**Background**

A plant-hire company that serves glazing contractors needs a battery-electric glazing crane: a small pick-and-carry crane, led on foot, with a hanging vacuum lifter for the panes. Its customers set glass inside and beside buildings that are almost finished, where no truck crane gets in. The operator changes with every hire. The depot services the machine with hand tools. About 150 are needed a year.

**Goals**

- Lift 600 kg at 0.5 m ahead of the front axle, 300 kg at 1.0 m and 150 kg at 2.0 m, and refuse an overload.
- Raise 300 kg to a hook height of 3.5 m.
- Shift a load at 0.5 m reach 150 mm to either side with the wheels at rest.
- Travel with a load on level floors. Without one, climb a 10% ramp, cross 20 mm sills, and turn on the spot within a 3.5 m circle.
- Hold panes of up to 2.4 × 1.5 m and 250 kg, tilt them from flat to upright, and turn them all round in their plane. After any single vacuum leak, the rest must still hold twice the pane's weight.
- Set 40 panes and travel 2 km on one charge, and recharge within 12 hours from a 230 V socket.

**Constraints**

- With its load gear taken off, pass an opening 950 mm wide and 1,500 mm high, and fit a lift car 2,100 mm deep.
- Weigh no more than 1,200 kg complete.
- Stay standing under 1.25 times the rated load on a level floor.
- Run on 24 V, rated 3 kW.
- Leave no marks on finished floors, and work in rain and dust.
- The maker is a fabricator of small machines. It can't pay for dedicated tools at this volume, and has no machine that takes a whole chassis after welding.

## Design

**Standing up on a narrow base**

The three rated loads each ask 300 kg m about the front axle. I set the load limiter at or above them: 600 kg at 0.5 m, 380 at 1.0, 300 at 1.4, 250 at 1.5, 150 at 2.1 and 100 at 2.6. The moment peaks at 1.4 m with 420 kg m, so the 1.25 test asks 1.25 × 420 = 525. Without that point it would stay near 390, but 300 kg could go no further than 1.3 m, and the high lift needs 1.4.

Outriggers that lift the wheels would hold that easily, but then the crane can't carry. A longer chassis runs into the lift car. So I use ballast: two slabs of 28 kg beside the rails, one of 45 kg between them and one of 75 kg in the tail. Together they give 179 kg m. I estimate that the whole crane then holds about 600 kg m with the boom in. Without the slabs it would hold about 420 and fail the test.

The front tyres set the width at 835 mm. At the rear, two wheels sit side by side on one steered post, their tyre centres 187 mm apart. Steered corner wheels would give a wider stance, but not ±90° of lock within this width. With that lock the crane turns about the middle of its front axle. The price is an almost triangular base, so a stabiliser arm swings out on each side, with rollers about 0.7 m from the centre line. They are set 10 mm off the floor, roll along with the crane, and bear only when it leans. Folded, they hold nothing, so the limiter refuses any load, and stops the wheels under one, until a switch in each arm sees its pin. A switch on the chassis could be fooled by a pin put in beside a folded arm. So a folded arm is pinned 76 mm from its hinge and an open one at 50, and the switch sits in the arm at 50. Thread lock holds it and its nut, for if it turned it would lose its gap of half a millimetre to the pin. A broken lead reads as no pin.

A geared motor axle drives the front wheels. An empty crane on a 10% ramp, with 3% for rolling, asks 970 × 9.81 × 0.13 = 1.24 kN. The wheels give 0.99 kN continuously and 2.46 kN at peak, which suits short ramps. The brakes hold 1.97 kN. For the sills I assume 19 kN on one rear wheel. That acts 43.5 mm from the axle's 35 mm shoulder and gives 196 MPa, so the axle is 42CrMo4.

**Low, near, high and far with one boom**

The boom pivots at 1,280 mm height, 785 mm behind the front axle. That keeps the closed hook close to the axle and the lowered crane under the door head. One slide of 800 mm would reach only 1.8 m ahead and 3.3 m up, so there are two: tubes of 140 × 100, 120 × 80 and 100 × 60, all with 5 mm walls. An actuator moves the first. The second is drawn by hand and pinned in two steps, because a second drive would hang its weight on the end that tips the crane. The smallest tube sees about 4.2 kN m at the slider's mouth, which is about 120 MPa through its pin holes, in S355.

The jib pins in line with the boom, or 30° or 60° down from it. In the lowest hole the hook gets to within 80 mm of the floor at 0.5 m reach, which the straight jib can't do.

The tubes run on nylon pads with shims behind them. Fully out, the slider bears on pads only 240 mm apart, so 4.5 kN m makes 19 kN at each. At a friction of 0.2, and with the load's own pull along the boom, the telescope needs about 12 kN. Its actuator gives 16.

For luffing I weigh hydraulic rams against electric screws. Rams need a pump, tank, valves and hoses above finished floors. Screws need only cables, and their brakes hold without power. A single screw would have to lie where the telescope's actuator already is, so one stands on each side. At 55° their lever is shortest, 235 mm: 2 × 25 kN × 0.235 m = 11.8 kN m, against less than 9 needed. Two gas springs help to carry the boom.

**Turning a column on a chassis that can't be bored**

Full slew would need ballast for every direction. To line a pane up with its frame, ±10° is enough, and no slip ring is needed. A 300 mm slewing ring doesn't fit the pedestal, which is 184 mm wide because the electrics stand between it and the doors. So the column turns on a straight 85 mm kingpin in two taper roller bearings, 253 mm apart. The load gives 600 × 9.81 × 1.175 = 6.9 kN m and the boom about 0.5 more. That makes 123 MPa in the pin.

The bearings sit in a turned housing that is screwed and dowelled to the pedestal's top. Its foot stands in a loose seat plate with 2 mm of float. The housing centres the plate, and four M16 bolts then clamp it. Their friction holds 45 kN against about 26 (7.4 kN m over 0.288 m). The welded chassis never has to go on a milling machine. A self-locking actuator of 6 kN turns the column on a lever of about 190 mm.

**Holding the glass**

Six 300 mm pads hang in three columns, on two vacuum circuits of three pads each. Three pads at 0.65 bar press with 3 × 0.0598 m² × 65 kPa = 11.7 kN. With a friction of 0.5 that holds 5.8 kN, or 2.4 times a 250 kg pane. But the centre of three such pads lies 100 mm off the spindle. With the frame turned so that this offset is level, the most loaded pad slips at about 2.0 times. A single circuit of six pads would hold more until it leaks, and then nothing.

The frame turns on a 32 mm spindle, indexed every 45°. A sealed cylinder with a hand pump tilts it. Upright is the worst case: 250 × 9.81 × 0.13 m / 0.0475 m = 6.7 kN of its 10. A motor there would add weight, which comes off the pane that the crane may lift.

**Making, wiring and servicing it**

At 150 a year I design for laser-cut plate, folded sheet, sawn tube and turned parts. Holes that must line up are drilled or reamed in a jig. S355 carries the loads, DC01 makes the hoods, and the turned pins, apart from the kingpin in S355, are zinc-plated 42CrMo4. Weldments are powder-coated. Castings would need patterns for every frame part. Drive axle, actuators, tyres, hook, suction pads, vacuum pump and controllers are bought.

Two 12 V, 155 Ah batteries stand under the front hood. Travel and boom take turns, so the largest group is luff, telescope and slew with 1.9 kW at their motors. The looms leave the roof behind and beside the column through sealed grommets, with slack for the slew. A spring reel pays out the cable to the jib's sensor, and measures the boom's length for the limiter.

The tail ballast goes in before its deck is welded on. Then follow axle and steering, batteries and electrics, covers, column, boom, jib and lifter. Drivers, charger and control box lift out under one hatch. The boom's front pads are reshimmed from the tubes' mouths. Those at the heels need the tubes drawn right out. The wheels unbolt with hand tools, but a new tyre goes onto its rim in a press. So the depot needs whole spare wheels, which the buyer has yet to agree to.

**Against the brief**

- Loads and overload: the chart covers all three. The limiter trips at 105%, to be proved with weights.
- Height: met, 3.6 m, with the second section pinned half out beforehand. With the slider in, the hook then passes no further ahead than 2.184 − 0.785 = 1.4 m, where the chart allows 300 kg. Once the boom is up, the slider lifts it the rest of the way. Pinned fully out, the section takes the hook to 3.9 m, at 1.1 m reach, where 360 kg is allowed, but lower down the hook passes too far ahead for 300 kg.
- Side shift: met, 204 mm.
- Travel with a load: 0.3 m/s, to be tested.
- Ramp: the pull is there, 2.46 kN at peak against 1.24, but that is 1.25 times what the motors give continuously. The longest climb has to be worked out from their heating.
- Sills: to be tested, with the stabilisers folded.
- Turning: met, about 3.2 m with the tiller lowered.
- Pane and rotation: met. Dry, all six pads hold 2 × 5.8 = 11.6 kN against the 2.5 of a 250 kg pane, and in rain half of that. The spindle turns right round.
- Leak: missed in rain. Dry, the rest hold about 2.0 times the pane's weight at the worst angle, with nothing in hand, so to be tested. In rain, at a friction of about 0.25, it falls to 1.0, so clip-on feet on the pad frame must carry whichever edge is lowest, and be thin enough to stay on until the pane rests on its setting blocks. Their reach for each size and angle of pane, and their strength at that thickness, have to be worked out.
- Tilt: the 90° is there, but a pane hangs about 9° off plumb at the upright end, so upright is missed without help. A fitter presses the bottom edge in with about 220 N. The flat end, too, needs a hand or a rack under the pane. A lockable strut from jib to hanger must hold both ends true, yet let the hook swivel by the slew's 10°, and be eased off before the boom luffs, or the pane leans with the jib. Its force and length at each boom angle have to be worked out.
- Charge: about 1.8 kWh of 3.7 for the day's work, to be tested. Recharging from flat takes about 8 hours at 20 A, plus the finishing stage, so the 12 hours are to be tested too. The lifter's own 12 V battery has a charging socket, but needs a separate charger that the crane doesn't carry. One of 0.5 A goes out with each crane, and takes 2.9 Ah / 0.5 A = about 6 hours, plus the finishing stage. At the 24 W pump's 2 A, so small a lead battery gives only about 60% of its rated charge. A full one thus runs the pump for 0.6 × 2.9 Ah / 2 A = about 0.9 hours, or 1.3 minutes for each of 40 panes. Whether that lasts the day, with valves, lamp and alarm board, has to be worked out from the pump's running time.
- Size: met. It is 835 mm wide and 1,320 high, and about 1,850 long with the jib and its cheeks off.
- Mass: 920 kg and 50 for the lifter. A tally by piece runs about 60 kg higher. Both meet the limit.
- Stability: about 1.3 at the worst reach, with 300 kg at 1.4 m, to be tested.
- Supply: met for the crane, 24 V and within 3 kW. The lifter runs on its own 12 V, which misses the 24 V asked. Either the buyer agrees to that, or its battery and fittings must change to 24 V.
- Floors: not shown yet. The tyres are non-marking, but the nylon rollers are hard and may dent wood or vinyl when the crane leans on them. Their load and pressure have to be worked out.
- Weather: to be tested. Controllers and sensors are sealed, but the contactor and fuses rely on the covers.

Some weak spots stay open. With the tiller near upright, the grips have only 180 mm of lever on the steering, so turning at a standstill may be heavy. The force has to be worked out, and if it is too high, the switch window for the upright tiller must be lengthened into a slot, to allow travel only with the tiller lower. The rollers must be reset as the tyres wear. A large pane clears the nose at low boom angles only with the boom run out, yet a 250 kg pane with its lifter may go no further than 1.4 m. The limiter can't know how a pane has been turned by hand, so only the operator's eye keeps it off the nose, and that isn't enough. A contact strip over the nose and its work light must stop the boom at a touch, and be soft and thick enough for it to stop in. How far boom and pane run on after a touch has to be worked out first.

**Panes that slip, lean or hit the nose**

The model that follows doesn't have the feet, the strut or the contact strip. All three hold up its release.

design.py (build123d, millimetres) builds the pieces and their assembly, and ends with product, the parts list, where each made piece names the folder of its shop programs. Its other words: bodies: what moves as one, the first standing still; joins: how the copies of a body hold; joints: a tree, each at 0 in the pose drawn; stops: copies that meet at the end of a range; loops: pins that close a linkage; rolls: how it runs on the floor; cables: drawn only; order: each copy with the way it comes from, and how far; show: about six seconds of the product at work; along: threaded on before the wire is fixed; yearly: how many are made in a year; spec: the ratings, loads, sizes and flows of such a product; drives: what moves each axis; tools: tool points with their payload. Part 1 of 7:

FILE: design.py
"""L6 600 kg battery-electric glazing crane with gooseneck jib and a hanging six-pad vacuum lifter."""
import math
import re
from functools import cache

from build123d import *


# x runs to the rear from the front axle; the near side (-y) comes first in every pair.
SIDES = (-1, 1)
UP, DOWN, FORE, AFT, NEAR, FAR = (0, 0, 1), (0, 0, -1), (-1, 0, 0), (1, 0, 0), (0, -1, 0), (0, 1, 0)

# ---- Pose and ranges
LUFF, LUFF_LOW, LUFF_HIGH = 27, -21, 55
SLEW, STEER, TILLER_FOLD, LEG_SWING, DOOR_SWING = 10, 90, 70, 90, 180
STROKE = 800  # each of the two sliders
JIB_STEP, JIB_STEPS = 30, 3
LIFTER_YAW, LIFTER_HANG, LIFTER_TILT = 21, 9.3, 90

# ---- Standard parts (ISO 261 coarse pitches, ISO 273 clearance holes, head sizes)
PITCH = {3: 0.5, 4: 0.7, 5: 0.8, 6: 1, 8: 1.25, 10: 1.5, 12: 1.75, 16: 2, 20: 2.5}
CLEAR = {3: 3.4, 4: 4.5, 5: 5.5, 6: 6.6, 8: 9, 10: 11, 12: 13.5, 16: 17.5, 20: 22}
KEY = {3: 2.5, 4: 3, 5: 4, 6: 5, 8: 6, 10: 8, 12: 10}
CAP_HEAD = {3: 5.5, 4: 7, 5: 8.5, 6: 10, 8: 13, 10: 16, 12: 18}
BUTTON_HEAD = {4: (7.6, 2.2), 5: (9.5, 2.75), 6: (10.5, 3.3), 8: (14, 4.4), 10: (17.5, 5.5)}
HEX_HEAD = {4: (7, 2.8), 6: (10, 4), 8: (13, 5.3), 10: (16, 6.4), 12: (18, 7.5), 16: (24, 10), 20: (30, 12.5)}
LOCK_NUT = {4: (3.2, 5), 8: (6.8, 9.2), 10: (8.4, 11.4)}
SUNK_HEAD = 2.24  # ISO 10642, times d
PIN_PLAY, END_PLAY, CUT_PLAY, SPIGOT_PLAY, LEAD_IN = 0.06, 0.3, 0.4, 0.1, 0.5
SEAT_TIGHT, SEAT_LOOSE, BALL_SEAT_TIGHT = 0.04, 0.04, 0.016  # on the diameter: a pressed taper ring, one that slides on, a ball bearing in N7
FOAM_T, FOAM_FITTED = 3, 2  # sealing tape
HUB_KEY, KEYWAY, KEY_DEPTH = 10, 3.3, 5  # DIN 6885: wide, deep in the hub, deep in the shaft
LIGHT_WALL, HEAVY_WALL = (3, 4.5), (4, 6)  # wall and corner of the small hollow sections
PIN_HEAD, PIN_CAP = (12, 5), (38, 4)  # head: over the shank, high; cap: across, thick
BIG_PIN, MID_PIN, LOCK_PIN, SMALL_PIN = 25, 20, 16, 12

# ---- Wheels: 16 x 5 x 10.5 press-on tyres, four M12 on a 90 circle
WIDTH, WHEEL_R, TYRE_W, BAND_R, RIM_D, RIM_BORE = 835, 203, 127, 145, 266.7, 257
TREAD_LUGS, TREAD_DEPTH, TREAD_GROOVE = 24, 11, 8
DISC_AT, DISC_T, PILOT, BOLT_CIRCLE, HUB_FLANGE = 25, 10, 60, 90, (118, 14)
FRONT_WHEEL_Y, REAR_WHEEL_Y = WIDTH / 2 - TYRE_W, 30  # inner faces
FRONT_HUB_Y, FRONT_HUB_L, HALF_SHAFT_D = 277, 52, 35
FRONT_DISC_Y, REAR_DISC_Y = FRONT_WHEEL_Y + DISC_AT, REAR_WHEEL_Y + TYRE_W - DISC_AT - DISC_T  # hub faces
REAR_HUB_Y, REAR_HUB_L, REAR_HUB_D, REAR_FLANGE_T, END_BEARING_Y, AXLE_FILLET = 50, 96, 88, 28, 112, 1
WHEEL_BEARING, END_BEARING, STEER_BEARING, SLEW_BEARING = (35, 72, 17), (25, 52, 20.6), (45, 75, 20), (85, 130, 29)  # 6207, 3205, 32009, 32017
STEER_SEAL, SLEW_SEAL, SEAL_GAP = (55, 75, 8), (100, 130, 12), 2  # DIN 3760 lip seals; the bearings behind them are packed with grease for life
AXLE_BOLTS = [(x, z) for x in (-62, 62) for z in (-15, 45)]  # about the axle
AXLE_MOTOR, AXLE_FLANGE, AXLE_SHIM = (-75, 80), 13, 1.5  # the left wheel's motor from the axle, the right one's as far behind it; thick
GEAR_CASE_Y, MOTOR_D, MOTOR_L, BRAKE_L, BRAKE_LEVER = (125, 198), 110, 190, 52, (-45, 68)

# ---- Chassis
FLOOR_Z, FLOOR_T, FLOOR_FRONT = 145, 15, 185
FLOOR_TOP = FLOOR_Z + FLOOR_T
RAIL_Y, RAIL_T, RAIL_TOP = 217, 12, 432
RAIL_IN = RAIL_Y - RAIL_T
BODY_Y, SIDE_T = 345, 6
FRAME_Y = BODY_Y - SIDE_T
WALL_T = 12
LEG_WALL_X, MID_X, PARTITION_X, POCKET_X, REAR_X = 225, 546, 718, 760, 935
MID_T, PARTITION_T, POCKET_T, POCKET_TOP, RECESS_Z, ROOF_T = 10, 6, 10, 410, 315, 4
BUMPER_X, BUMPER_T, BUMPER_Z = -186, 10, (186, 352)
NOSE_T, NOSE_KNEE, NOSE_SLOPE, NOSE_RUN, FENDER_Y = 4, -80, 36.5, 134, 372
NOSE_TOP = RAIL_TOP + NOSE_T
NOSE_SEAM_Y, NOSE_SEAM = 190, (1, 120)  # wide, long
NOSE_SCREWS = [(x, s * (RAIL_Y - RAIL_T / 2)) for x in (-40, 60) for s in SIDES]
LID_AT, LID_D, LID_KNOB, LID_HOLE = (68, 70), 112, 42, 76  # down the slope, across
LIGHT_X, LIGHT_SCREW_X, LIGHT_PORT_X = -12, 45, 70
CABLE_WAYS, CABLE_WAY_D = [(s * 215, 500) for s in SIDES], 60  # through the cross walls
BATTERY, BATTERY_PLAY, BATTERY_BAR, BATTERY_FOAM = (173, 344, 265), 3, (40, 8), 10
BATTERY_X = [MID_X - k * (BATTERY[0] + BATTERY_PLAY) for k in (1.5, 0.5)]
TRAY_X = MID_X - 2 * (BATTERY[0] + BATTERY_PLAY)
BATTERY_BAR_X = sum(BATTERY_X) / 2
BALLAST_PLAY, SIDE_BALLAST, MID_BALLAST = 4, (143, 250, 100), (400, 240, 60)  # wide, high, thick
SIDE_SLABS = [((POCKET_X + REAR_X) / 2, s * (RAIL_Y + FRAME_Y) / 2) for s in SIDES]
MID_SLAB = (REAR_X - WALL_T - MID_BALLAST[2] / 2 - BALLAST_PLAY, 0)
TAIL_BALLAST, TAIL_BALLAST_BORE, TAIL_SLAB_BOLTS = (1060, 1470, 80), 150, [(1130, s * 150) for s in SIDES]  # from, to, thick

# ---- Tail and steering
TAIL_ANGLE, TAIL_END, TAIL_LOW, TAIL_TOP, TAIL_SIDE_T = 26, 1482, 445, 550, 6
TAIL_LOW_T, TAIL_TOP_T = 12, 10
STEER_X, STEER_Z, STEER_HOUSING, STEER_BOLT_CIRCLE = 1295, (425, 554), 95, 118
STEER_CONES = (STEER_Z[0] + STEER_SEAL[2] + SEAL_GAP, STEER_Z[1] - STEER_SEAL[2] - SEAL_GAP)  # their outer faces
POST_D, POST_FOOT, POST_NECK, STEER_HUB, STEER_HUB_Z, STEER_HUB_TOP = STEER_SEAL[0], (75, 82), 40, 90, 559, 590  # the foot: across, and high about the axle
STEER_RING, STEER_READER_AT, READER_HOLES = (96, 4), (STEER_X, 58), [(-20, 0), (20, 0)]  # the steering angle's magnet ring and its read head
STEER_HUB_SCREWS = [(33 * math.cos(math.radians(a)), 33 * math.sin(math.radians(a))) for a in (60, 180, 300)]
STEER_PEG_R, STEER_STOP_D, REAR_AXLE_D = 135, 20, 42
TILLER_X, TILLER_TUBE, TILLER_Z, TILLER_HINGE = 1395, 50, (606, 1090), (1408, 629)
TILLER_PLATE_T, TILLER_EAR_T, TILLER_EAR_Y = 12, 6, 25.5
TILLER_LOCK, TILLER_CABLE_X = (TILLER_X, 672), 1382  # the lock holds it upright for transport
TILLER_SWITCH, SWITCH_WINDOW = (TILLER_X, 656), 10.5  # it sees the ear's steel, and allows travel, only from 10 to 60 degrees
TILLER_SPRING_FOOT, TILLER_SPRING_HEAD, TILLER_SPRING_Y = (1435, 616), (1400, 830), 39.5  # on the far side
HEAD_Z, HEAD_SCREW = 1048, 22
HEAD_ROWS = [(0, -31, 31, 62), (30, -46, 31, 72), (75, -62, 30, 82), (140, -68, 22, 84), (190, -65, 16, 80), (214, -58, 10, 70)]  # z, front, back, wide
GRIP_PATH, GRIP_D = [(-22, 30, 168), (-20, 120, 166), (-14, 185, 146), (-8, 190, 100), (-2, 130, 45), (0, 20, 26)], 28

# ---- Covers
SKIN_T, HOOD_WALL_T, HOOD_TOP, SHOULDER_Z, HOOD_Y = 2, 3, 690, 650, 310
FRONT_HOOD_END, COVER_X, REAR_HOOD_X, REAR_HOOD_END = 506, (508, 725), 728, 1243
HOOD_KNEE_X, HOOD_BROW, HOOD_CHIN, HOOD_CORNER_X, SILL_Z = 420, (283, 651), (93, 195, 512), 190, 438
DOOR_Z, DOOR_HINGES, HINGE_LEAF, HINGE_RIVETS = (420, 646), (470, 612), 4, (13, 12)
DOOR_AXIS_X = (COVER_X[1] + REAR_HOOD_X) / 2
RIVET_HEAD, MAGNET, CLINCH_HOLE = (7, 2.4), (8, 4), 6.4
LATCH_AT, LIP_SCREWS, HOOD_TAB_AT = (32, -85), (140, 490), (750, 262)  # the latch: down from the knee, across
COVER_SCREWS = [(MID_X + MID_T / 2, s * y) for y in (135, 280) for s in SIDES]
TAIL_SCREWS, TAIL_SCREW_Z, SKIRT_Z = (60, 280), 568, TAIL_TOP + 2
HOOD_REST_AT, HOOD_REST = 272, (56, 20, 70)  # wide, head high, high
PANEL_DROP, PANEL, PANEL_STUD_Y, PANEL_KNOBS = 18, (28, 250, 5), 88, (6, 44)  # down the rear bevel; the knobs by number and pitch
SWITCHES, SWITCH_Z, SWITCH_HOLE = (110, 220, 165), 614, 22.5  # isolator, stop button and mains inlet in IEC 60947-5-1 holes on the far side
LAMP_X = 615
HATCHWAY, HATCH_LAP, HATCH_SCREWS = [(940, 270), (1182, 152)], 18, [(931, 90), (931, 262), (1060, 221), (1191, 125)]
HANDLE_AT, HANDLE_SPAN = (1052, 112), 84
GROMMETS, GROMMET_HOLE = [(865, -25), (790, -165)], 52
ROOF_LEADS = {"pendant": (0, 15, 9), "loom": (0, -11, 16), "sensor": (-12, -10, 5), "reel": (14, 6, 5), "luff": (-13, 6, 10), "slew": (14, -3, 7)}  # off the first grommet's centre, and across
SKIRT_R = 20

# ---- Stabilisers
# Swung out, the rollers stand level and 17 over the floor on rigid tyres. Their eccentric sleeves give 9 to 25, and are set for 10 under the empty crane:
# that takes up 4 of sink (8 with the rated load), 11 of tread wear and 3 of weld error.
LEG_AT, LEG_LEAN, LEG_BAR, LEG_L, LEG_HEEL, LEG_LOCK_R, LEG_LUG_T = (278, 317, 200), 22, 50, 386, 20, 50, 12
LEG_GRIP = LEG_BAR + 1 + 2 * LEG_LUG_T
# Folded, an arm is pinned further from its hinge than swung out. So a pin in its inner hole, where a switch in the arm sees it, proves that the arm is out.
LEG_FOLD_R, LEG_SWITCH_Y, LEG_PORT_X = 76, 6.5, 598  # the switch's face from the pin's axis; its lead's way through the recess roof
ROLLER, ROLLER_BORE, LEG_STOPS, LANYARD_X = (76, 32), 40, [(30, -30), (-30, 48)], 34
ROLLER_THROW, ROLLER_SLEEVE_L, ROLLER_FLANGE, TOMMY_HOLE = 8, 2 * ROLLER[1] + 1, (48, 8), 5

# ---- Pedestal, slew and column
SLEW_X, PEDESTAL_Y, PEDESTAL_T, PEDESTAL_END, PEDESTAL_TOP, PEDESTAL_TOP_T = 675, 92, 10, 790, 748, 15
# Nothing is bored after welding: the slew housing is screwed and dowelled to the pedestal's top, and its foot stands in a loose seat plate that is then bolted up.
SLEW_Z, SLEW_SEATS, SLEW_BOLT_CIRCLE, SLEW_DOWEL = (450, 760), (146, 150), 167, (6, 24)  # the housing's foot and neck
DIAPHRAGM_Z, DIAPHRAGM_T, SEAT_PLATE, SEAT_FLOAT, SEAT_BOLTS = 468, 15, (200, 158, 15), 2, [(x, y) for x in (-80, 80) for y in (-58, 58)]
SLEW_CONES = (SLEW_Z[0] + SLEW_SEAL[2] + SEAL_GAP, SLEW_Z[1] - SLEW_SEAL[2] - SEAL_GAP)
FOOT_Z, FOOT_T, KINGPIN_TOP, KINGPIN_D, KINGPIN_CAP_T = 765, 20, 876, SLEW_BEARING[0], 20
SEAL_SLEEVE_L, KINGPIN_HOLE = FOOT_Z - SLEW_CONES[1], KINGPIN_D + 0.3
KINGPIN_CAP_Z = SLEW_CONES[0] - SEAL_SLEEVE_L
FOOT_TOP, FOOT_EDGE = FOOT_Z + FOOT_T, 27
CHEEK_Y, CHEEK_T, COLUMN_DECK_Z, COLUMN_BACK_X = 58, 12, 858, 742
COLUMN_FRONT = [(560, FOOT_TOP), (614, COLUMN_DECK_Z)]
PIVOT = (785, 1280)
SLEW_ROD_AT, SLEW_ANCHOR_AT, SLEW_ACTUATOR_Z, CLEVIS = (573, 190), (880, 190), 716, (50, 70)
LUFF_FOOT, LUFF_Y, LUFF_EYE_W, EAR_T, BEAM = (774, 875), 132, 30, 10, (745, 810, 813, 25)
EAR_IN, EAR_OUT = LUFF_Y - LUFF_EYE_W / 2 - 0.5, LUFF_Y + LUFF_EYE_W / 2 + 0.5
SPRING_FOOT, SPRING_Y, SPRING_EYE = (612, 940), 85, (14, 12)
SENSOR_AT, LOOM_BOX_AT, KEEPER_AT = (781, 1234), (779, 1172), (772, 1100)
SENSOR_HOLES, KEEPER_HOLES, GUARD_DROP = [(-27, 0), (27, 0)], [(-15, 0), (15, 0)], 8

# ---- Boom: sizes along the boom and up from its pivot
BOOM_V, TUBE_WALL, TUBE_R = -92, 5, 8
BASE, SLIDER, EXTENSION = (100, 140), (80, 120), (60, 100)  # EN 10219 hollow sections, bought with the inside seam scarfed
BOOM_TOP, BOOM_BOTTOM = BOOM_V + BASE[1] / 2, BOOM_V - BASE[1] / 2
HEEL, MOUTH, MOUTH_SLANT, SLIDER_HEEL, SLIDER_MOUTH = 160, -960, 16, 132, -1075
PAD_T, PAD_W, PAD_R, BUTTON_D, BUTTON_AT = 3.5, 40, 4, 36, 105
SHORT_PAD, LONG_PAD, FLANK_PAD, HEEL_PAD = (32, 52), (40, 82), (62, 96), (50, 82)  # pitch of the keys or pegs, and length
PAD_SHIM = 1  # a pack of 0 to 2 behind each pad and button, chosen to suit the tubes as gauged, and made up as they wear
# Two nylon keys pass through the tube's wall and through each mouth pad, and wear with it; a screw plug backs each. They bear 10 kN (8 in the slider) against 4 of drag.
BASE_PLUG, SLIDER_PLUG, PLUG_PITCH, PLUG_HEAD_T = (20, 6, 24), (16, 5, 22), 1.5, 3  # thread, its length, head
KEY_PLAY, KEY_FLOAT = 0.2, 0.3  # across, and under the seated plug
BASE_KEY, SLIDER_KEY = BASE_PLUG[0] - PLUG_PITCH, SLIDER_PLUG[0] - PLUG_PITCH  # their holes
PEG_D, PEG_L, PEG_TIGHT = 20, TUBE_WALL - 0.2, 0.08  # of buttons and heel pads
HEEL_PAD_U, HEEL_PAD_W = 88, SLIDER[0] - 2 * TUBE_R  # the top pads at the heels bear from corner to corner
BASE_PADS, SLIDER_PADS = (-914, -952), (-1025, -1050)  # top, bottom
BASE_SIDE_PAD, SLIDER_SIDE_PAD, EXTENSION_LOCK = (-930, -82), (-1046, -70), (-1049, -114)
COLLAR_T, SLIDER_COLLAR_T, COLLAR_RISE, HEEL_T, BRIDGE_T = 10, 6, 8, 6, 15  # each strap is as thick as its collar
LUFF_HEAD, SPRING_HEAD, BRIDGE = (-940, -220), (-880, -212), (-966, -872, -180)
PIN_FLANGE, FLANGE_SCREW_R = 52, 19
TELE_FOOT, TELE_HEAD, TELE_TUBE, SADDLE_U = (55, -222), (-1015, -222), 56, -470
PIVOT_TUBE, PIVOT_BORE, PIVOT_BUSH = 44, 31.5, (32, 25, 1.5)
SERVICE_AT, SERVICE_SCREWS, TIE_BOLT = (-524, -90), 52, (-78, -4)  # the bolt ties the heel plates; it is no lifting point
REEL_AT, REEL_SCREWS, WIRE_Y, WIRE_D, WIRE_POST_D = (-300, -92), 62, 78, 4.5, 28  # on the far side; its cable runs to a post on the jib pin
REEL_LEAD_D, BOOM_CLIP_AT, BOOM_CLIP_TURN, CHEEK_CLIP_AT = 5, (-184, -62), 69, (786, 1170)  # its lead crosses the boom's axis between two clips
HEEL_CAP_SCREW = HEEL - 11

# ---- Jib and hook
HEAD_PINS = [(-1076, -11), (-1114, -173)]
JIB_PIVOT, JIB_LOCK_R, JIB_LOCK_ANGLE, HOOK_PIN = (-1168, -26), 111, 6, (-1784, 54)
JIB_W, JIB_T, JIB_STRIP_T, JIB_CHEEK_Y, JIB_CHEEK_T, JIB_TOE = 60, 6, 4, 30.5, 8, -30
JIB_BACK = [(-1215, 12), (-1414, 12), (-1631, 82), (-1745, 73)]
JIB_BELLY = [(-1215, -68), (-1418, -68), (-1629, 30), (-1745, 25)]
JIB_SENSOR_AT, SENSOR_PAD = (-1365, -28), (72, 50, 10)  # on the far side
HOOK_DROP, HOOK_R, HOOK_BAR = 144, 28, 11

# ---- Lifter: sizes from the centre of its eye; x is square to the pane, y along it
EYE_R, EYE_T, EYE_BOLTS = 24, 10, (-102, -176)
HANGER, HANGER_X, HANGER_Z, HEAD_PLATE_T = (40, 60), 70, (-585, -90), 5
HUB_Z, HUB_BLOCK, HUB_X, HUB_BORE, SPINDLE_D, INDEX_R, INDEX_T = -672, (45, 50), -20, 38, 32, 70, 10
TILT, TILT_PLATE_T, TILT_BUSH = (HUB_X + HUB_BLOCK[0] / 2, -628), 8, (20, 20)
SPINDLE_HEAD = (60, 8)
TILT_STOPS = [(TILT[0] + (HUB_BLOCK[0] + SMALL_PIN) / 2, -570), (81, TILT[1] + (HUB_BLOCK[0] + SMALL_PIN) / 2)]
FRAME_X, FRAME_TUBE, BEAM_H, UPRIGHT_L, PAD_GRID, PAD_D, PANE_X = -47, (30, 40), 80, 656, (480, 300), 300, -116
FRAME_BACK, PAD_SLEEVE, NIPPLE_X, CUP_WASHER_T = FRAME_X + FRAME_TUBE[0] / 2, 18, 52, 1.5
HOSE_D, HOSE_CLIP_AT = 8, (230, -9)  # on the outer uprights' inner flanks: from the middle, and from the back
CLIP_W, CLIP_WALL, CLIP_FOOT, CLIP_REACH = 12, 2, 3, 6.5  # of hose and cable clips; the reach is from the screw to the lead
DAMPER_TOP, DAMPER_FOOT, DAMPER_Y, DAMPER_LUG_T, DAMPER_EYE_W = (67, -182), (46, -734), -60, 25, 17
BOX, BOX_Y, BOX_POSTS, BOX_SCREWS = (290, 236, 48), 285, (130, 103), 105
GAUGES, REMOTE_X = [(-95, 70), (-35, 70)], 40
LID_FITTINGS = [(0, 0), (-115, -30), (-115, -72)]  # lamp; switch and charging socket
RELEASE_KEY_AT = (72, 5)  # on the pump box
BREATHER_AT, BREATHER_L = (-65, 99), 8  # in both lids
PANE = (21.5, 2400, 1520)

# ---- Electrics: place, and the pattern of the screws
# The controller sits on the pedestal behind the far door, contactor and fuses behind the near one.
CONTROLLER_AT, CONTROLLER_HOLES = (637, 553), [(x, y) for x in (-45, 45) for y in (-68, 68)]
CONTACTOR_AT, CONTACTOR_HOLES = (675, 565), [(0, -33), (0, 33)]
FUSE_AT, FUSE_HOLES = (585, 565), [(0, -43), (0, 43)]
BRANCH_AT, BRANCH_HOLES = (625, 565), [(0, -34), (0, 34)]
DRIVE_FUSES_AT, DRIVE_FUSE_HOLES = (637, 485), [(-45, 0), (45, 0)]
HORN_HOLES, EARTH_AT, EARTH_STUD = [(0, -44), (0, 44)], (1095, 150), (192, 636)
DRIVERS_AT, DRIVER_HOLES = [(1008, -150), (1008, 150)], [(x, y) for x in (-58, 58) for y in (-40, 40)]
CHARGER_AT, CHARGER_HOLES = (1130, 0), [(x, y) for x in (-40, 40) for y in (-93, 93)]
BOARD_AT, BOARD, BOARD_HOLES, SPACER_H = (1010, 0), (100, 140), [(x, y) for x in (-45, 45) for y in (-65, 65)], 10
BOARD_BOX, BOX_WALL, ENTRY = (130, 180, 75), 3, (146, 42, 46)  # the entry plate: wide, high, middle over the deck
ENTRY_LEADS = {"plus": (-52, 36, 6), "minus": (-40, 36, 6), "left leg": (-27, 36, 5), "stop": (-15, 36, 6), "charger": (0, 36, 5), "coil": (12, 36, 5), "right leg": (21, 36, 5), "left lamp": (30, 36, 5), "right lamp": (40, 36, 5), "light": (50, 36, 5), "horn": (60, 36, 5),
               "drivers": (-52, 56, 6), "controller": (-40, 56, 6), "sensor": (-22, 56, 5), "reel": (-10, 56, 5), "pendant": (15, 56, 9), "panel": (28, 56, 5), "steering": (40, 56, 5), "tiller": (54, 56, 7)}  # y, z and across
ALARM_AT, ALARM, ALARM_HOLES = (60, 72), (80, 60), [(x, y) for x in (-35, 35) for y in (-25, 25)]
PUMP_AT, PUMP_HOLES = (45, -65), [(-55, 0), (55, 0)]
VALVES_AT, VALVE_HOLES = [(-95, -52), (-55, -52)], [(0, -34), (0, 34)]
TANKS_AT, TANK_HOLES = [(0, -82), (0, -34)], [(-100, 0), (100, 0)]
CELL_AT, CELL_HOLES = (0, 58), [(-100, 0), (100, 0)]
BOARD_POST = (4.2, 12)
HOSE_PORTS, PORT_Z, PORT_HOLE = (-115, -65, 115, -30, 60), 28, 14
BOX_PORTS = [(2, -1), (2, 1)], [(0, 1), (1, 1)]  # for leads: which port, in the lower or upper wall
BOX_UNIONS = [(1, -1), (1, 1), (3, -1), (0, 1)], [(2, -1), (2, 1)]  # for hoses
EXHAUST_PORT = (4, -1)  # of the pump
BOARD_PLUGS = dict(zip(("supply", "stop", "coil", "lamps", "bus", "boom", "pendant", "tiller"), [(x, y) for x in (-39, 39) for y in (-45, -15, 15, 45)]), charger=(14, 48))
ALARM_PLUGS = {"battery": (18, 23), "lamp": (-12, 21), "pump": (-16, -21), "remote": (16, -21), "valves": (-32, 0), "key": (-23, 21)}


# ================================================================ Drawing aids
def sin(a):
    return math.sin(math.radians(a))


def cos(a):
    return math.cos(math.radians(a))


def tan(a):
    return math.tan(math.radians(a))


def polar(r, a, about=(0, 0)):
    return about[0] + r * cos(a), about[1] + r * sin(a)


def swung(point, a, about=(0, 0)):
    """A point of a side view, turned clockwise (about +y) by a."""
    x, z = point[0] - about[0], point[1] - about[1]
    return about[0] + x * cos(a) + z * sin(a), about[1] - x * sin(a) + z * cos(a)


def shifted(pattern, *places):
    return [(x + u, y + v) for x, y in places for u, v in pattern]


def both_y(corners):
    """A half outline and its mirror image across the x axis."""
    return [*corners, *((c[0], -c[1], *c[2:]) for c in corners[::-1])]


def both_x(corners):
    return [*corners, *((-c[0], *c[1:]) for c in corners[::-1])]


def closed(runs, mode):
    edges = []
    for (start, middle, end), after in zip(runs, runs[1:] + runs[:1]):
        if (end - start).length > 1e-6:
            edges.append(Edge.make_line(start, end) if middle is None else Edge.make_three_point_arc(start, middle, end))
        if (after[0] - end).length > 1e-6:
            edges.append(Edge.make_line(end, after[0]))
    add(Face(Wire(edges)), mode=mode)


def outline(*corners, mode=Mode.ADD):
    """Adds a polygon to the sketch. A corner's third size is its radius or, if negative, its chamfer."""
    points, runs = [Vector(*c[:2]) for c in corners], []
    for k, (c, p) in enumerate(zip(corners, points)):
        r = c[2] if len(c) > 2 else 0
        a, b = (points[k - 1] - p).normalized(), (points[(k + 1) % len(points)] - p).normalized()
        half = a.get_angle(b) / 2
        back = r / tan(half) if r > 0 else -r
        runs.append((p + a * back, p + (a + b).normalized() * (r / sin(half) - r) if r > 0 else None, p + b * back))
    closed(runs, mode)


def lobes(*circles, mode=Mode.ADD):
    """Adds the outline that a belt takes round circles (x, y, radius) and plain corners (x, y)."""
    rounds = [(Vector(*c[:2]), c[2] if len(c) > 2 else 0) for c in circles]
    if sum(p.cross(q).Z for (p, _), (q, _) in zip(rounds, rounds[1:] + rounds[:1])) < 0:
        rounds.reverse()
    normals = [math.degrees(math.atan2(q.Y - p.Y, q.X - p.X) - math.acos((r - s) / (q - p).length)) for (p, r), (q, s) in zip(rounds, rounds[1:] + rounds[:1])]
    runs = []
    for k, (p, r) in enumerate(rounds):
        wrap = (normals[k] - normals[k - 1]) % 360
        runs.append(tuple(p + Vector(*polar(r, normals[k - 1] + wrap * part)) for part in (0, 0.5, 1)))
    closed(runs, mode)


def holes(d, *places):
    with Locations(*places):
        Circle(d / 2, mode=Mode.SUBTRACT)


def band(line, t, r):
    """Adds the section of a strip bent along a line; its thickness lies to the left."""
    points, right, left = [Vector(*p) for p in line], [], []
    ways = [(b - a).normalized() for a, b in zip(points, points[1:])]
    for p, a, b in zip(points, ways[:1] + ways, ways + ways[-1:]):
        turn = a.cross(b).Z
        q = p + Vector(-(a + b).Y, (a + b).X) * (t / (1 + a.dot(b)))
        right.append((p.X, p.Y, (r + t * (turn > 0)) * (abs(turn) > 1e-9)))
        left.append((q.X, q.Y, (r + t * (turn < 0)) * (abs(turn) > 1e-9)))
    outline(*right, *left[::-1])


def folded(t, r, *facets, beside=()):
    """Adds a folded sheet, given by the corners of its outer facets. Each facet is bent off the first earlier one
    that shares an edge with it; its other shared edges, and those with the facets "beside" it, are corner seams."""
    faces = [[Vector(*p) for p in facet] for facet in (*facets, *beside)]
    middle = sum((p for face in faces for p in face), Vector()) / sum(map(len, faces))
    normals = []
    for face in faces:
        normal = sum((p.cross(q) for p, q in zip(face, face[1:] + face[:1])), Vector()).normalized()
        if normal.dot(face[0] - middle) < 0:
            face.reverse()
            normal = -normal
        normals.append(normal)
    sides = [list(zip(face, face[1:] + face[:1])) for face in faces]
    meets = {(i, k): (j, m) for i in range(len(faces)) for j in range(len(faces)) for k, (a, b) in enumerate(sides[i]) for m, (c, d) in enumerate(sides[j]) if (a - d).length + (b - c).length < 0.01}
    bends = [min((meets[key], key) for key in meets if key[0] == i) for i in range(1, len(facets))]
    flats, solids = [], []
    for i in range(len(facets)):
        lines = []
        for k, (a, b) in enumerate(sides[i]):
            way, back = (b - a).normalized(), 0
            if (i, k) in meets:
                half = tan(normals[i].get_angle(normals[meets[i, k][0]]) / 2)
                back = (r + t) * half if any((i, k) in bend for bend in bends) else t * half + (0.15 if meets[i, k][0] < len(facets) else 0.02)
            lines.append((a + normals[i].cross(way) * back, way))
        flats.append([p + u * ((q - p).cross(v).dot(normals[i]) / u.cross(v).dot(normals[i])) for (p, u), (q, v) in zip(lines[-1:] + lines, lines)])
        solids.append(Solid.extrude(Face(Wire.make_polygon(flats[i])), normals[i] * -t))
    for (i, k), (j, m) in bends:
        a, b, c, d = flats[i][k], flats[i][(k + 1) % len(flats[i])], flats[j][(m + 1) % len(flats[j])], flats[j][m]
        way = (b - a).normalized()
        reliefs = [t * (sum((p - q).length < 0.01 for face in faces for q in face) > 2) for p in sides[i][k]]
        start, end = a + way * (max(0, (c - a).dot(way)) + reliefs[0]), a + way * (min((b - a).length, (d - a).dot(way)) - reliefs[1])
        section = Face(Wire.make_polygon([start, end, end - normals[i] * t, start - normals[i] * t]))
        solids.append(Solid.revolve(section, normals[i].get_angle(normals[j]), Axis(start - normals[i] * (r + t), normals[i].cross(normals[j]))))
    add(solids[0].fuse(*solids[1:]).clean())


def spun(*corners):
    return Solid.revolve(Face(Wire.make_polygon([(r, 0, z) for r, z in corners])), 360, Axis.Z)


def tapped(d, depth, *places):
    """Blind threads, down from each place, with the tap drill's run-out and point."""
    core, deep = (d - PITCH[d]) / 2, depth + 3 * PITCH[d]
    with Locations(*places):
        add(spun((0, 0), (d / 2, 0), (d / 2, -depth), (core, -depth), (core, -deep), (0, -deep - core * tan(31))), mode=Mode.SUBTRACT)


def drilled(d, depth, *places):
    with Locations(*places):
        Cylinder(d / 2, depth, align=HANGING, mode=Mode.SUBTRACT)


def pin_bores(d, depth, *places):
    """Reamed through, down from each place, with a lead-in at both ends."""
    r = d / 2
    with Locations(*places):
        add(spun((0, 0), (r + LEAD_IN, 0), (r, -LEAD_IN), (r, LEAD_IN - depth), (r + LEAD_IN, -depth), (0, -depth)), mode=Mode.SUBTRACT)


def plate_bores(d, t, *points):
    pin_bores(d, t, *((x, y, t) for x, y in points))


def countersunk(d, depth, *places):
    top, hole = d * SUNK_HEAD / 2 + 0.05, CLEAR[d] / 2
    with Locations(*places):
        add(spun((0, 0), (top, 0), (hole, hole - top), (hole, -depth), (0, -depth)), mode=Mode.SUBTRACT)


STANDING, HANGING = (Align.CENTER, Align.CENTER, Align.MIN), (Align.CENTER, Align.CENTER, Align.MAX)


# ================================================================ Frames and placing
def at(x, y, z, way=UP):
    """A place whose z axis points the given way."""
    return Location(Plane((x, y, z), x_dir=(0, 1, 0) if abs(way[0]) > 0.99 else Vector(1, 0, 0) - Vector(way).normalized() * Vector(way).normalized().X, z_dir=way))


def outward(point, y):
    """On both sides, at a point of the side view, looking out."""
    return [at(point[0], s * y, point[1], (0, s, 0)) for s in SIDES]


def pair(y, t):
    """A plate drawn in side view, on both sides, with its inner face at y."""
    return [at(0, -y, 0, NEAR), at(0, y + t, 0, NEAR)]


def across(x):
    """A plate drawn in end view, with its front face at x."""
    return at(x, 0, 0, AFT)


def across_pair(x, t):
    return [Pos(x + t, 0, 0) * Rot(0, 0, 180) * across(0), across(x)]


def on_boom(point, luff=LUFF):
    x, z = swung(point, luff)
    return PIVOT[0] + x, PIVOT[1] + z


def strut(foot, head, y):
    """The frames of a strut's two eyes, x pointing from foot to head."""
    lean = Rot(0, -math.degrees(math.atan2(head[1] - foot[1], head[0] - foot[0])), 0) * Rot(180 * (head[0] < foot[0]), 0, 0)
    return Pos(foot[0], y, foot[1]) * lean, Pos(head[0], y, head[1]) * lean


def span(foot, heads, spare=0.5):
    """A strut's shortest and longest length over its travel."""
    lengths = [math.dist(foot, head) for head in heads]
    return min(lengths) - spare, max(lengths) + spare


BOOM = Pos(PIVOT[0], 0, PIVOT[1]) * Rot(0, LUFF, 0)
HOOK = Pos(on_boom(HOOK_PIN)[0], 0, on_boom(HOOK_PIN)[1])
SWIVEL = HOOK * Rot(0, 0, -LIFTER_YAW)
EYE_LIFT = HOOK_R - HOOK_BAR - math.sqrt((HOOK_R - HOOK_BAR) ** 2 - (EYE_T / 2) ** 2) + 0.03  # the eye rides on its two edges
LIFTER = SWIVEL * Pos(0, 0, HOOK_BAR - HOOK_DROP - HOOK_R - EYE_R + EYE_LIFT) * Rot(0, -LIFTER_HANG, 0)
FRAME = LIFTER * at(FRAME_BACK, 0, HUB_Z, AFT)  # on the pad frame's back: x along the pane, y up, z away from it
BOXES = [FRAME * Pos(s * BOX_Y, 0, 0) for s in SIDES]
NOSE = Pos(NOSE_KNEE, 0, NOSE_TOP) * Rot(0, -NOSE_SLOPE, 0)
BROW_SLOPE = math.degrees(math.atan2(HOOD_TOP - HOOD_BROW[1], HOOD_KNEE_X - HOOD_BROW[0]))
LATCH = Pos(HOOD_KNEE_X, LATCH_AT[1], HOOD_TOP) * Rot(0, -BROW_SLOPE, 0) * Pos(-LATCH_AT[0], 0, 0)
LEGS = [Pos(LEG_AT[0], s * LEG_AT[1], LEG_AT[2]) * Rot(-s * LEG_LEAN, 0, 0) for s in SIDES]
STEERING = Pos(STEER_X, 0, 0)
TILLER_PORT, READER_PORT = (at(REAR_HOOD_END, y, 575, AFT) for y in (112, 80))
TILLER_HEAD = Pos(TILLER_X, 0, HEAD_Z)
FRONT_WHEELS, REAR_WHEELS = outward((0, WHEEL_R), 0), outward((STEER_X, WHEEL_R), 0)
WHEELS = [w * Pos(0, 0, FRONT_WHEEL_Y) for w in FRONT_WHEELS] + [w * Pos(0, 0, REAR_WHEEL_Y + TYRE_W) * Rot(180, 0, 0) for w in REAR_WHEELS]
WHEEL_BOLTS = [polar(BOLT_CIRCLE / 2, a) for a in range(45, 360, 90)]
LAMP_WAY = [Vector(0, s * (HOOD_TOP - SHOULDER_Z), BODY_Y - HOOD_Y).normalized() for s in SIDES]
LAMPS = [at(LAMP_X, s * (BODY_Y + HOOD_Y) / 2, (HOOD_TOP + SHOULDER_Z) / 2, tuple(way)) for s, way in zip(SIDES, LAMP_WAY)]
TAIL_Y = BODY_Y - (SKIN_T + TAIL_SIDE_T) / cos(TAIL_ANGLE)  # inside the tail, at the rear wall
TAIL_START = (SKIN_T + TAIL_SIDE_T) * tan(TAIL_ANGLE)


def on_tail(s, run, z, depth=0):
    """On the slanted side of the rear hood, so far back from its corner and so deep under its skin."""
    return at(REAR_X + run * cos(TAIL_ANGLE) - depth * sin(TAIL_ANGLE), s * (BODY_Y - run * sin(TAIL_ANGLE) - depth * cos(TAIL_ANGLE)), z, (sin(TAIL_ANGLE), s * cos(TAIL_ANGLE), 0))


def slanted(centre, pitch):
    """The two screws of a side pad, in a row parallel to the boom's mouth."""
    return [swung((centre[0], centre[1] + s * pitch / 2), MOUTH_SLANT, centre) for s in SIDES]


LUFF_ANGLES = range(LUFF_LOW, LUFF_HIGH + 1)
LUFF_SPAN = span(LUFF_FOOT, [on_boom(LUFF_HEAD, a) for a in LUFF_ANGLES], 7)  # to run out behind the end switches
SPRING_SPAN = (585, 1085)  # as bought; with the actuators on their buffers the eyes are 593 and 1076 apart
SLEW_SPAN = span(SLEW_ANCHOR_AT, [swung(SLEW_ROD_AT, s * SLEW, (SLEW_X, 0)) for s in SIDES])
TELE_SPAN = span(TELE_FOOT, [TELE_HEAD, (TELE_HEAD[0] - STROKE, TELE_HEAD[1])], 0.05)
DAMPER_SPAN = span(DAMPER_TOP, [swung(DAMPER_FOOT, -a, TILT) for a in range(LIFTER_TILT + 1)])
TILLER_SPAN = span(TILLER_SPRING_FOOT, [swung(TILLER_SPRING_HEAD, a, TILLER_HINGE) for a in (0, TILLER_FOLD)], 3)
TILLER_STRUT = strut(TILLER_SPRING_HEAD, TILLER_SPRING_FOOT, TILLER_SPRING_Y)
LUFF_STRUTS = [strut(LUFF_FOOT, on_boom(LUFF_HEAD), s * LUFF_Y) for s in SIDES]
SPRING_STRUTS = [strut(on_boom(SPRING_HEAD), SPRING_FOOT, s * SPRING_Y) for s in SIDES]
TELE_STRUT = [BOOM * eye * Rot(180, 0, 0) for eye in strut(TELE_FOOT, TELE_HEAD, 0)]
SLEW_STRUT = [Pos(*eye, SLEW_ACTUATOR_Z) * Rot(0, 0, 180) * Rot(90, 0, 0) for eye in (SLEW_ANCHOR_AT, SLEW_ROD_AT)]
DAMPER_STRUT = [LIFTER * eye for eye in strut(DAMPER_TOP, DAMPER_FOOT, DAMPER_Y)]
JIB_LOCKS = [polar(JIB_LOCK_R, 180 + JIB_LOCK_ANGLE + k * JIB_STEP, JIB_PIVOT) for k in range(JIB_STEPS)]
JIB_STOP = swung((JIB_PIVOT[0] - 118, JIB_BELLY[0][1] - 7), -JIB_STEP * (JIB_STEPS - 1), JIB_PIVOT)
TILLER_STOPS = [(TILLER_X - TILLER_TUBE / 2 - 5, 664), swung((TILLER_X + TILLER_TUBE / 2 + 5, 666), TILLER_FOLD, TILLER_HINGE)]
STEER_STOPS = [polar(STEER_PEG_R, s * (STEER + 2 * math.degrees(math.asin(STEER_STOP_D / 2 / STEER_PEG_R))), (STEER_X, 0)) for s in SIDES]
STEER_BOLTS = [polar(STEER_BOLT_CIRCLE / 2, a) for a in range(45, 360, 90)]
SLEW_BOLTS = [polar(SLEW_BOLT_CIRCLE / 2, a) for a in range(15, 360, 30)]
SLEW_DOWELS = [polar(SLEW_BOLT_CIRCLE / 2, a) for a in (30, 150, 210, 330)]
BEVEL_SLOPE = math.degrees(math.atan2(HOOD_TOP - SHOULDER_Z, BODY_Y - HOOD_Y))
SWITCH_PANEL = Pos(REAR_HOOD_END - BODY_Y + HOOD_Y, 0, HOOD_TOP) * Rot(0, BEVEL_SLOPE, 0) * Pos(PANEL_DROP, 0, 0)
PANEL_STUDS = [SWITCH_PANEL * Pos(0, s * PANEL_STUD_Y, 0) for s in SIDES]


# ================================================================ Chassis weldment
def make_floor():
    with BuildPart() as floor:
        with BuildSketch():
            outline(*both_y([(FLOOR_FRONT, RAIL_Y), (POCKET_X, RAIL_Y), (POCKET_X, FRAME_Y), (REAR_X, FRAME_Y)]))
            with Locations((SLEW_X, 0)):
                RectangleRounded(SEAT_PLATE[0] + 6, SEAT_PLATE[1] + 3, 8, mode=Mode.SUBTRACT)  # passes the seat plate and the kingpin's cap
            holes(CLEAR[12], *SIDE_SLABS, MID_SLAB)
        extrude(amount=FLOOR_T)
    return floor.part


def make_rail():
    front, knee, slot = BUMPER_X + BUMPER_T, NOSE_KNEE + NOSE_T * tan(NOSE_SLOPE / 2), 36
    with BuildPart() as rail:
        with BuildSketch():
            outline((front, BUMPER_Z[0]), (-110, FLOOR_TOP, 20), (REAR_X - WALL_T, FLOOR_TOP), (REAR_X - WALL_T, RAIL_TOP), (knee, RAIL_TOP, 8), (front, RAIL_TOP - (knee - front) * tan(NOSE_SLOPE)))
            lobes((0, WHEEL_R, slot), (0, FLOOR_Z, slot), mode=Mode.SUBTRACT)
            holes(12, *shifted(AXLE_BOLTS, (0, WHEEL_R)))
        extrude(amount=RAIL_T)
        tapped(6, 14, *(at(x, RAIL_TOP, RAIL_T / 2, FAR) for x in (BATTERY_BAR_X, *{x for x, _ in NOSE_SCREWS})))
    return rail.part


def make_bumper():
    with BuildPart() as bumper:
        with BuildSketch():
            outline(*both_x([(RAIL_Y, BUMPER_Z[0], 4), (RAIL_Y, BUMPER_Z[1])]))
        extrude(amount=BUMPER_T)
    return bumper.part


def make_leg_wall():
    with BuildPart() as wall:
        with BuildSketch():
            outline((RAIL_Y, FLOOR_Z), (FRAME_Y, FLOOR_Z, 10), (FRAME_Y, RAIL_TOP), (RAIL_Y, RAIL_TOP))
        extrude(amount=WALL_T)
    return wall.part


def make_pocket_wall():
    with BuildPart() as wall:
        with BuildSketch():
            outline((RAIL_Y, FLOOR_TOP), (FRAME_Y, FLOOR_TOP), (FRAME_Y, POCKET_TOP), (RAIL_Y, POCKET_TOP))
        extrude(amount=WALL_T)
    return wall.part


def make_pocket_plate():
    with BuildPart() as plate:
        with BuildSketch():
            outline((POCKET_X, FLOOR_Z, 5), (REAR_X, FLOOR_Z, 5), (REAR_X, POCKET_TOP, 3), (POCKET_X, POCKET_TOP, 3))
        extrude(amount=POCKET_T)
    return plate.part


def make_side_plate():
    sill = DOOR_Z[0] - 4
    with BuildPart() as plate:
        with BuildSketch():
            outline((85, RECESS_Z), (POCKET_X, RECESS_Z), (POCKET_X, sill), (FRONT_HOOD_END + 1, sill, 3), (FRONT_HOOD_END + 1, RAIL_TOP, 3), (85, RAIL_TOP))
            holes(2 * WHEEL_R + 36, (0, WHEEL_R))
            holes(40, (MID_X + 45, sill + 7))  # a finger gets under the door
        extrude(amount=SIDE_T)
    return plate.part


def make_recess_roof():
    with BuildPart() as roof:
        with BuildSketch():
            Rectangle(POCKET_X - LEG_WALL_X - WALL_T, FRAME_Y - RAIL_Y)
            holes(PORT_HOLE, (LEG_PORT_X - (LEG_WALL_X + WALL_T + POCKET_X) / 2, 0))
        extrude(amount=ROOF_T)
    return roof.part


def make_rear_wall():
    with BuildPart() as wall:
        with BuildSketch():
            outline(*both_x([(FRAME_Y, FLOOR_TOP), (FRAME_Y, TAIL_TOP, 3)]))
        extrude(amount=WALL_T)
    return wall.part


def make_mid_wall():
    y, top = BODY_Y - SKIN_T, HOOD_TOP - SKIN_T
    with BuildPart() as wall:
        with BuildSketch():
            outline(*both_x([(RAIL_IN, FLOOR_TOP), (RAIL_IN, RAIL_TOP), (y, RAIL_TOP, 3), (y, SHOULDER_Z - 1.5), (HOOD_Y - 1.5, top), (PEDESTAL_Y, top), (PEDESTAL_Y, PEDESTAL_TOP - PEDESTAL_TOP_T)]))
            holes(CABLE_WAY_D, *CABLE_WAYS)
        extrude(amount=MID_T)
        tapped(5, 10, *(at(across_y, top, MID_T / 2, FAR) for _, across_y in COVER_SCREWS))
        drilled(MAGNET[0] + 0.1, MAGNET[1], *(at(s * y, sum(DOOR_Z) / 2, MID_T / 2, (s, 0, 0)) for s in SIDES))
    return wall.part


def make_partition():
    top = HOOD_TOP - SKIN_T
    with BuildPart() as wall:
        with BuildSketch():
            outline((PEDESTAL_Y, RAIL_TOP), (RAIL_Y, RAIL_TOP), (RAIL_Y, RECESS_Z + ROOF_T), (FRAME_Y, RECESS_Z + ROOF_T), (FRAME_Y, SHOULDER_Z + 2), (HOOD_Y - 2, top), (PEDESTAL_Y, top))
            holes(CABLE_WAY_D, CABLE_WAYS[1])
        extrude(amount=PARTITION_T)
    return wall.part


def make_hood_tab():
    root = PARTITION_X + PARTITION_T - HOOD_TAB_AT[0]
    with BuildPart() as tab:
        with BuildSketch():
            outline(*both_y([(root, 20), (16, 20, 10)]))
            holes(6, (0, 0))
        extrude(amount=SIDE_T)
    return tab.part


def make_latch_bar():
    top, knee = HOOD_TOP - SKIN_T, HOOD_KNEE_X + SKIN_T * tan(BROW_SLOPE / 2)
    with BuildPart() as bar:
        with BuildSketch(Plane.XZ.offset(-LATCH_AT[1])):
            band([(MID_X, top), (knee, top), polar(LATCH_AT[0] + 16, 180 + BROW_SLOPE, (knee, top))], SIDE_T, 10)
        extrude(amount=22, both=True)
        drilled(CLEAR[8], SKIN_T + SIDE_T, LATCH)
    return bar.part

def make_battery_stop():
    with BuildPart() as stop:
        with BuildSketch():
            outline(*both_x([(RAIL_IN, FLOOR_TOP), (RAIL_IN, FLOOR_TOP + 50)]))
        extrude(amount=SIDE_T)
    return stop.part


def make_battery_guide():
    with BuildPart() as guide:
        with BuildSketch():
            outline((TRAY_X + 60, FLOOR_TOP), (MID_X - 60, FLOOR_TOP), (MID_X - 60, FLOOR_TOP + 25, 5), (TRAY_X + 60, FLOOR_TOP + 25, 5))
        extrude(amount=SIDE_T)
    return guide.part


NEAR_BAY_SCREWS = shifted(CONTACTOR_HOLES, CONTACTOR_AT) + shifted(FUSE_HOLES, FUSE_AT) + shifted(BRANCH_HOLES, BRANCH_AT) + shifted(DRIVE_FUSE_HOLES, DRIVE_FUSES_AT)
FAR_BAY_SCREWS = shifted(CONTROLLER_HOLES, CONTROLLER_AT)


def make_pedestal_side():
    top = PEDESTAL_TOP - PEDESTAL_TOP_T
    with BuildPart() as plate:
        with BuildSketch():
            outline((MID_X + MID_T, FLOOR_TOP), (PEDESTAL_END, FLOOR_TOP), (PEDESTAL_END, top), (MID_X + MID_T, top))
            lobes((SLEW_X, 280, 55), (SLEW_X, 400, 55), mode=Mode.SUBTRACT)
            holes(5, *sorted({*NEAR_BAY_SCREWS, *FAR_BAY_SCREWS}))
        extrude(amount=PEDESTAL_T)
    return plate.part


def make_pedestal_back():
    with BuildPart() as plate:
        with BuildSketch():
            outline(*both_x([(PEDESTAL_Y - PEDESTAL_T, FLOOR_TOP), (PEDESTAL_Y - PEDESTAL_T, PEDESTAL_TOP - PEDESTAL_TOP_T)]))
        extrude(amount=PEDESTAL_T)
    return plate.part


def make_pedestal_top():
    with BuildPart() as plate:
        with BuildSketch():
            outline(*both_y([(MID_X, PEDESTAL_Y, 4), (PEDESTAL_END, PEDESTAL_Y, 4)]))
            holes(SLEW_SEATS[1] + 1, (SLEW_X, 0))
            holes(8, *shifted(SLEW_BOLTS, (SLEW_X, 0)))
            holes(SLEW_DOWEL[0], *shifted(SLEW_DOWELS, (SLEW_X, 0)))
        extrude(amount=PEDESTAL_TOP_T)
    return plate.part


def make_diaphragm():
    with BuildPart() as plate:
        with BuildSketch():
            outline(*both_y([(MID_X + MID_T, PEDESTAL_Y - PEDESTAL_T), (PEDESTAL_END - PEDESTAL_T, PEDESTAL_Y - PEDESTAL_T)]))
            holes(SLEW_SEATS[0] + 2 * SEAT_FLOAT, (SLEW_X, 0))
            holes(16, *shifted(SEAT_BOLTS, (SLEW_X, 0)))
        extrude(amount=DIAPHRAGM_T)
    return plate.part


def make_seat_plate(stock=0):
    with BuildPart() as plate:
        with BuildSketch():
            RectangleRounded(*SEAT_PLATE[:2], 10)
            holes(SLEW_SEATS[0] - 2 * stock, (0, 0))
            holes(16 + 2 * SEAT_FLOAT, *SEAT_BOLTS)
        extrude(amount=SEAT_PLATE[2])
    return plate.part


ANCHOR = [(REAR_HOOD_X + 2, PEDESTAL_Y), (SLEW_ANCHOR_AT[0] + 30, PEDESTAL_Y), (SLEW_ANCHOR_AT[0] + 30, SLEW_ANCHOR_AT[1] + 30), (REAR_HOOD_X + 2, SLEW_ANCHOR_AT[1] + 30)]


def make_slew_anchor():  # lies flush in the rear hood
    with BuildPart() as plate:
        with BuildSketch():
            outline(ANCHOR[0], (*ANCHOR[1], 10), (*ANCHOR[2], 10), ANCHOR[3])
            holes(12, SLEW_ANCHOR_AT)
        extrude(amount=WALL_T)
    return plate.part


TAIL_END_Y = TAIL_Y - (TAIL_END - REAR_X) * tan(TAIL_ANGLE)
TAIL_PLAN = both_y([(REAR_X, TAIL_Y), (TAIL_END, TAIL_END_Y)])
DECK_SCREWS = shifted(DRIVER_HOLES, *DRIVERS_AT) + shifted(CHARGER_HOLES, CHARGER_AT) + shifted(READER_HOLES, STEER_READER_AT)


def make_tail_bottom():
    with BuildPart() as plate:
        with BuildSketch():
            outline(*TAIL_PLAN)
            holes(STEER_HOUSING + CUT_PLAY, (STEER_X, 0))
            holes(10, *shifted(STEER_BOLTS, (STEER_X, 0)))
            holes(CLEAR[12], *TAIL_SLAB_BOLTS)
        extrude(amount=TAIL_LOW_T)
    return plate.part


def make_tail_deck():
    with BuildPart() as plate:
        with BuildSketch():
            outline(*TAIL_PLAN)
            holes(STEER_HOUSING + 3, (STEER_X, 0))  # the tail's bottom alone locates and holds the housing
            holes(STEER_STOP_D, *STEER_STOPS)
            holes(5, *DECK_SCREWS, EARTH_AT)
            holes(3, *shifted(BOARD_HOLES, BOARD_AT))
        extrude(amount=TAIL_TOP_T)
    return plate.part


def make_tail_side():
    end, low = TAIL_START + (TAIL_END - REAR_X) / cos(TAIL_ANGLE), TAIL_LOW - 5
    with BuildPart() as plate:
        with BuildSketch():
            outline((TAIL_START, 190), (18, 190, 5), (66, 378, 60), (80, low, 10), (end, low, 8), (end, TAIL_TOP), (320, TAIL_TOP), (305, 584, 8), (TAIL_START, 584, 4))
            holes(6, *((run, TAIL_SCREW_Z) for run in TAIL_SCREWS))
        extrude(amount=TAIL_SIDE_T)
    return plate.part


def make_tail_end():
    with BuildPart() as plate:
        with BuildSketch():
            outline(*both_x([(TAIL_END_Y, TAIL_LOW - 5, 3), (TAIL_END_Y, TAIL_TOP, 3)]))
        extrude(amount=TAIL_SIDE_T)
    return plate.part


def make_hood_rest():
    """The rear hood's skirt stands on it."""
    wide, head, high = HOOD_REST
    with BuildPart() as rest:
        with BuildSketch():
            outline(*both_x([(WALL_T / 2, -high, 4), (WALL_T / 2, -head, 4), (wide / 2, -head, 14), (wide / 2, 0, 2)]))
        extrude(amount=WALL_T)
    return rest.part


def make_tie_ring():
    with BuildPart() as ring:
        with BuildSketch(Plane.YZ):
            outline((-13, 0), (13, 0), (13, 18, 8), (-13, 18, 8))
        extrude(amount=14, both=True)
        with Locations((0, -24, 9)):
            Torus(25, 5.5)
    return ring.part


# ================================================================ Ballast and battery bar
def ballast(w, h, t):
    with BuildPart() as slab:
        with BuildSketch():
            outline(*both_x([(w / 2, 0, -12), (w / 2, h, -12)]))
        extrude(amount=t)
        tapped(12, 26, at(0, 0, t / 2, NEAR), at(0, h, t / 2, FAR))  # bolted through the floor; the top takes an eye bolt
    return slab.part


def make_side_ballast():
    return ballast(*SIDE_BALLAST)


def make_mid_ballast():
    return ballast(*MID_BALLAST)


def make_tail_ballast():
    """It is laid in the tail before the deck is welded on."""
    front, back, t = TAIL_BALLAST
    with BuildPart() as slab:
        with BuildSketch():
            outline(*both_y([(x, TAIL_Y - (x - REAR_X) * tan(TAIL_ANGLE) - 2 * BALLAST_PLAY, -12) for x in (front, back)]))
            holes(TAIL_BALLAST_BORE, (STEER_X, 0))
        extrude(amount=t)
        tapped(12, 26, *(at(x, y, 0, DOWN) for x, y in TAIL_SLAB_BOLTS))
    return slab.part


def make_battery_bar():
    with BuildPart() as bar:
        with BuildSketch():
            RectangleRounded(BATTERY_BAR[0], 2 * RAIL_Y + 20, 8)
            holes(CLEAR[6], *both_y([(0, RAIL_Y - RAIL_T / 2)]))
            holes(5, *HORN_HOLES)
        extrude(amount=BATTERY_BAR[1])
    return bar.part


def make_battery_foam():
    """Drawn 3 into the batteries."""
    with BuildPart() as strip:
        Box(BATTERY_BAR[0], 320, BATTERY_FOAM, align=HANGING)
    return strip.part
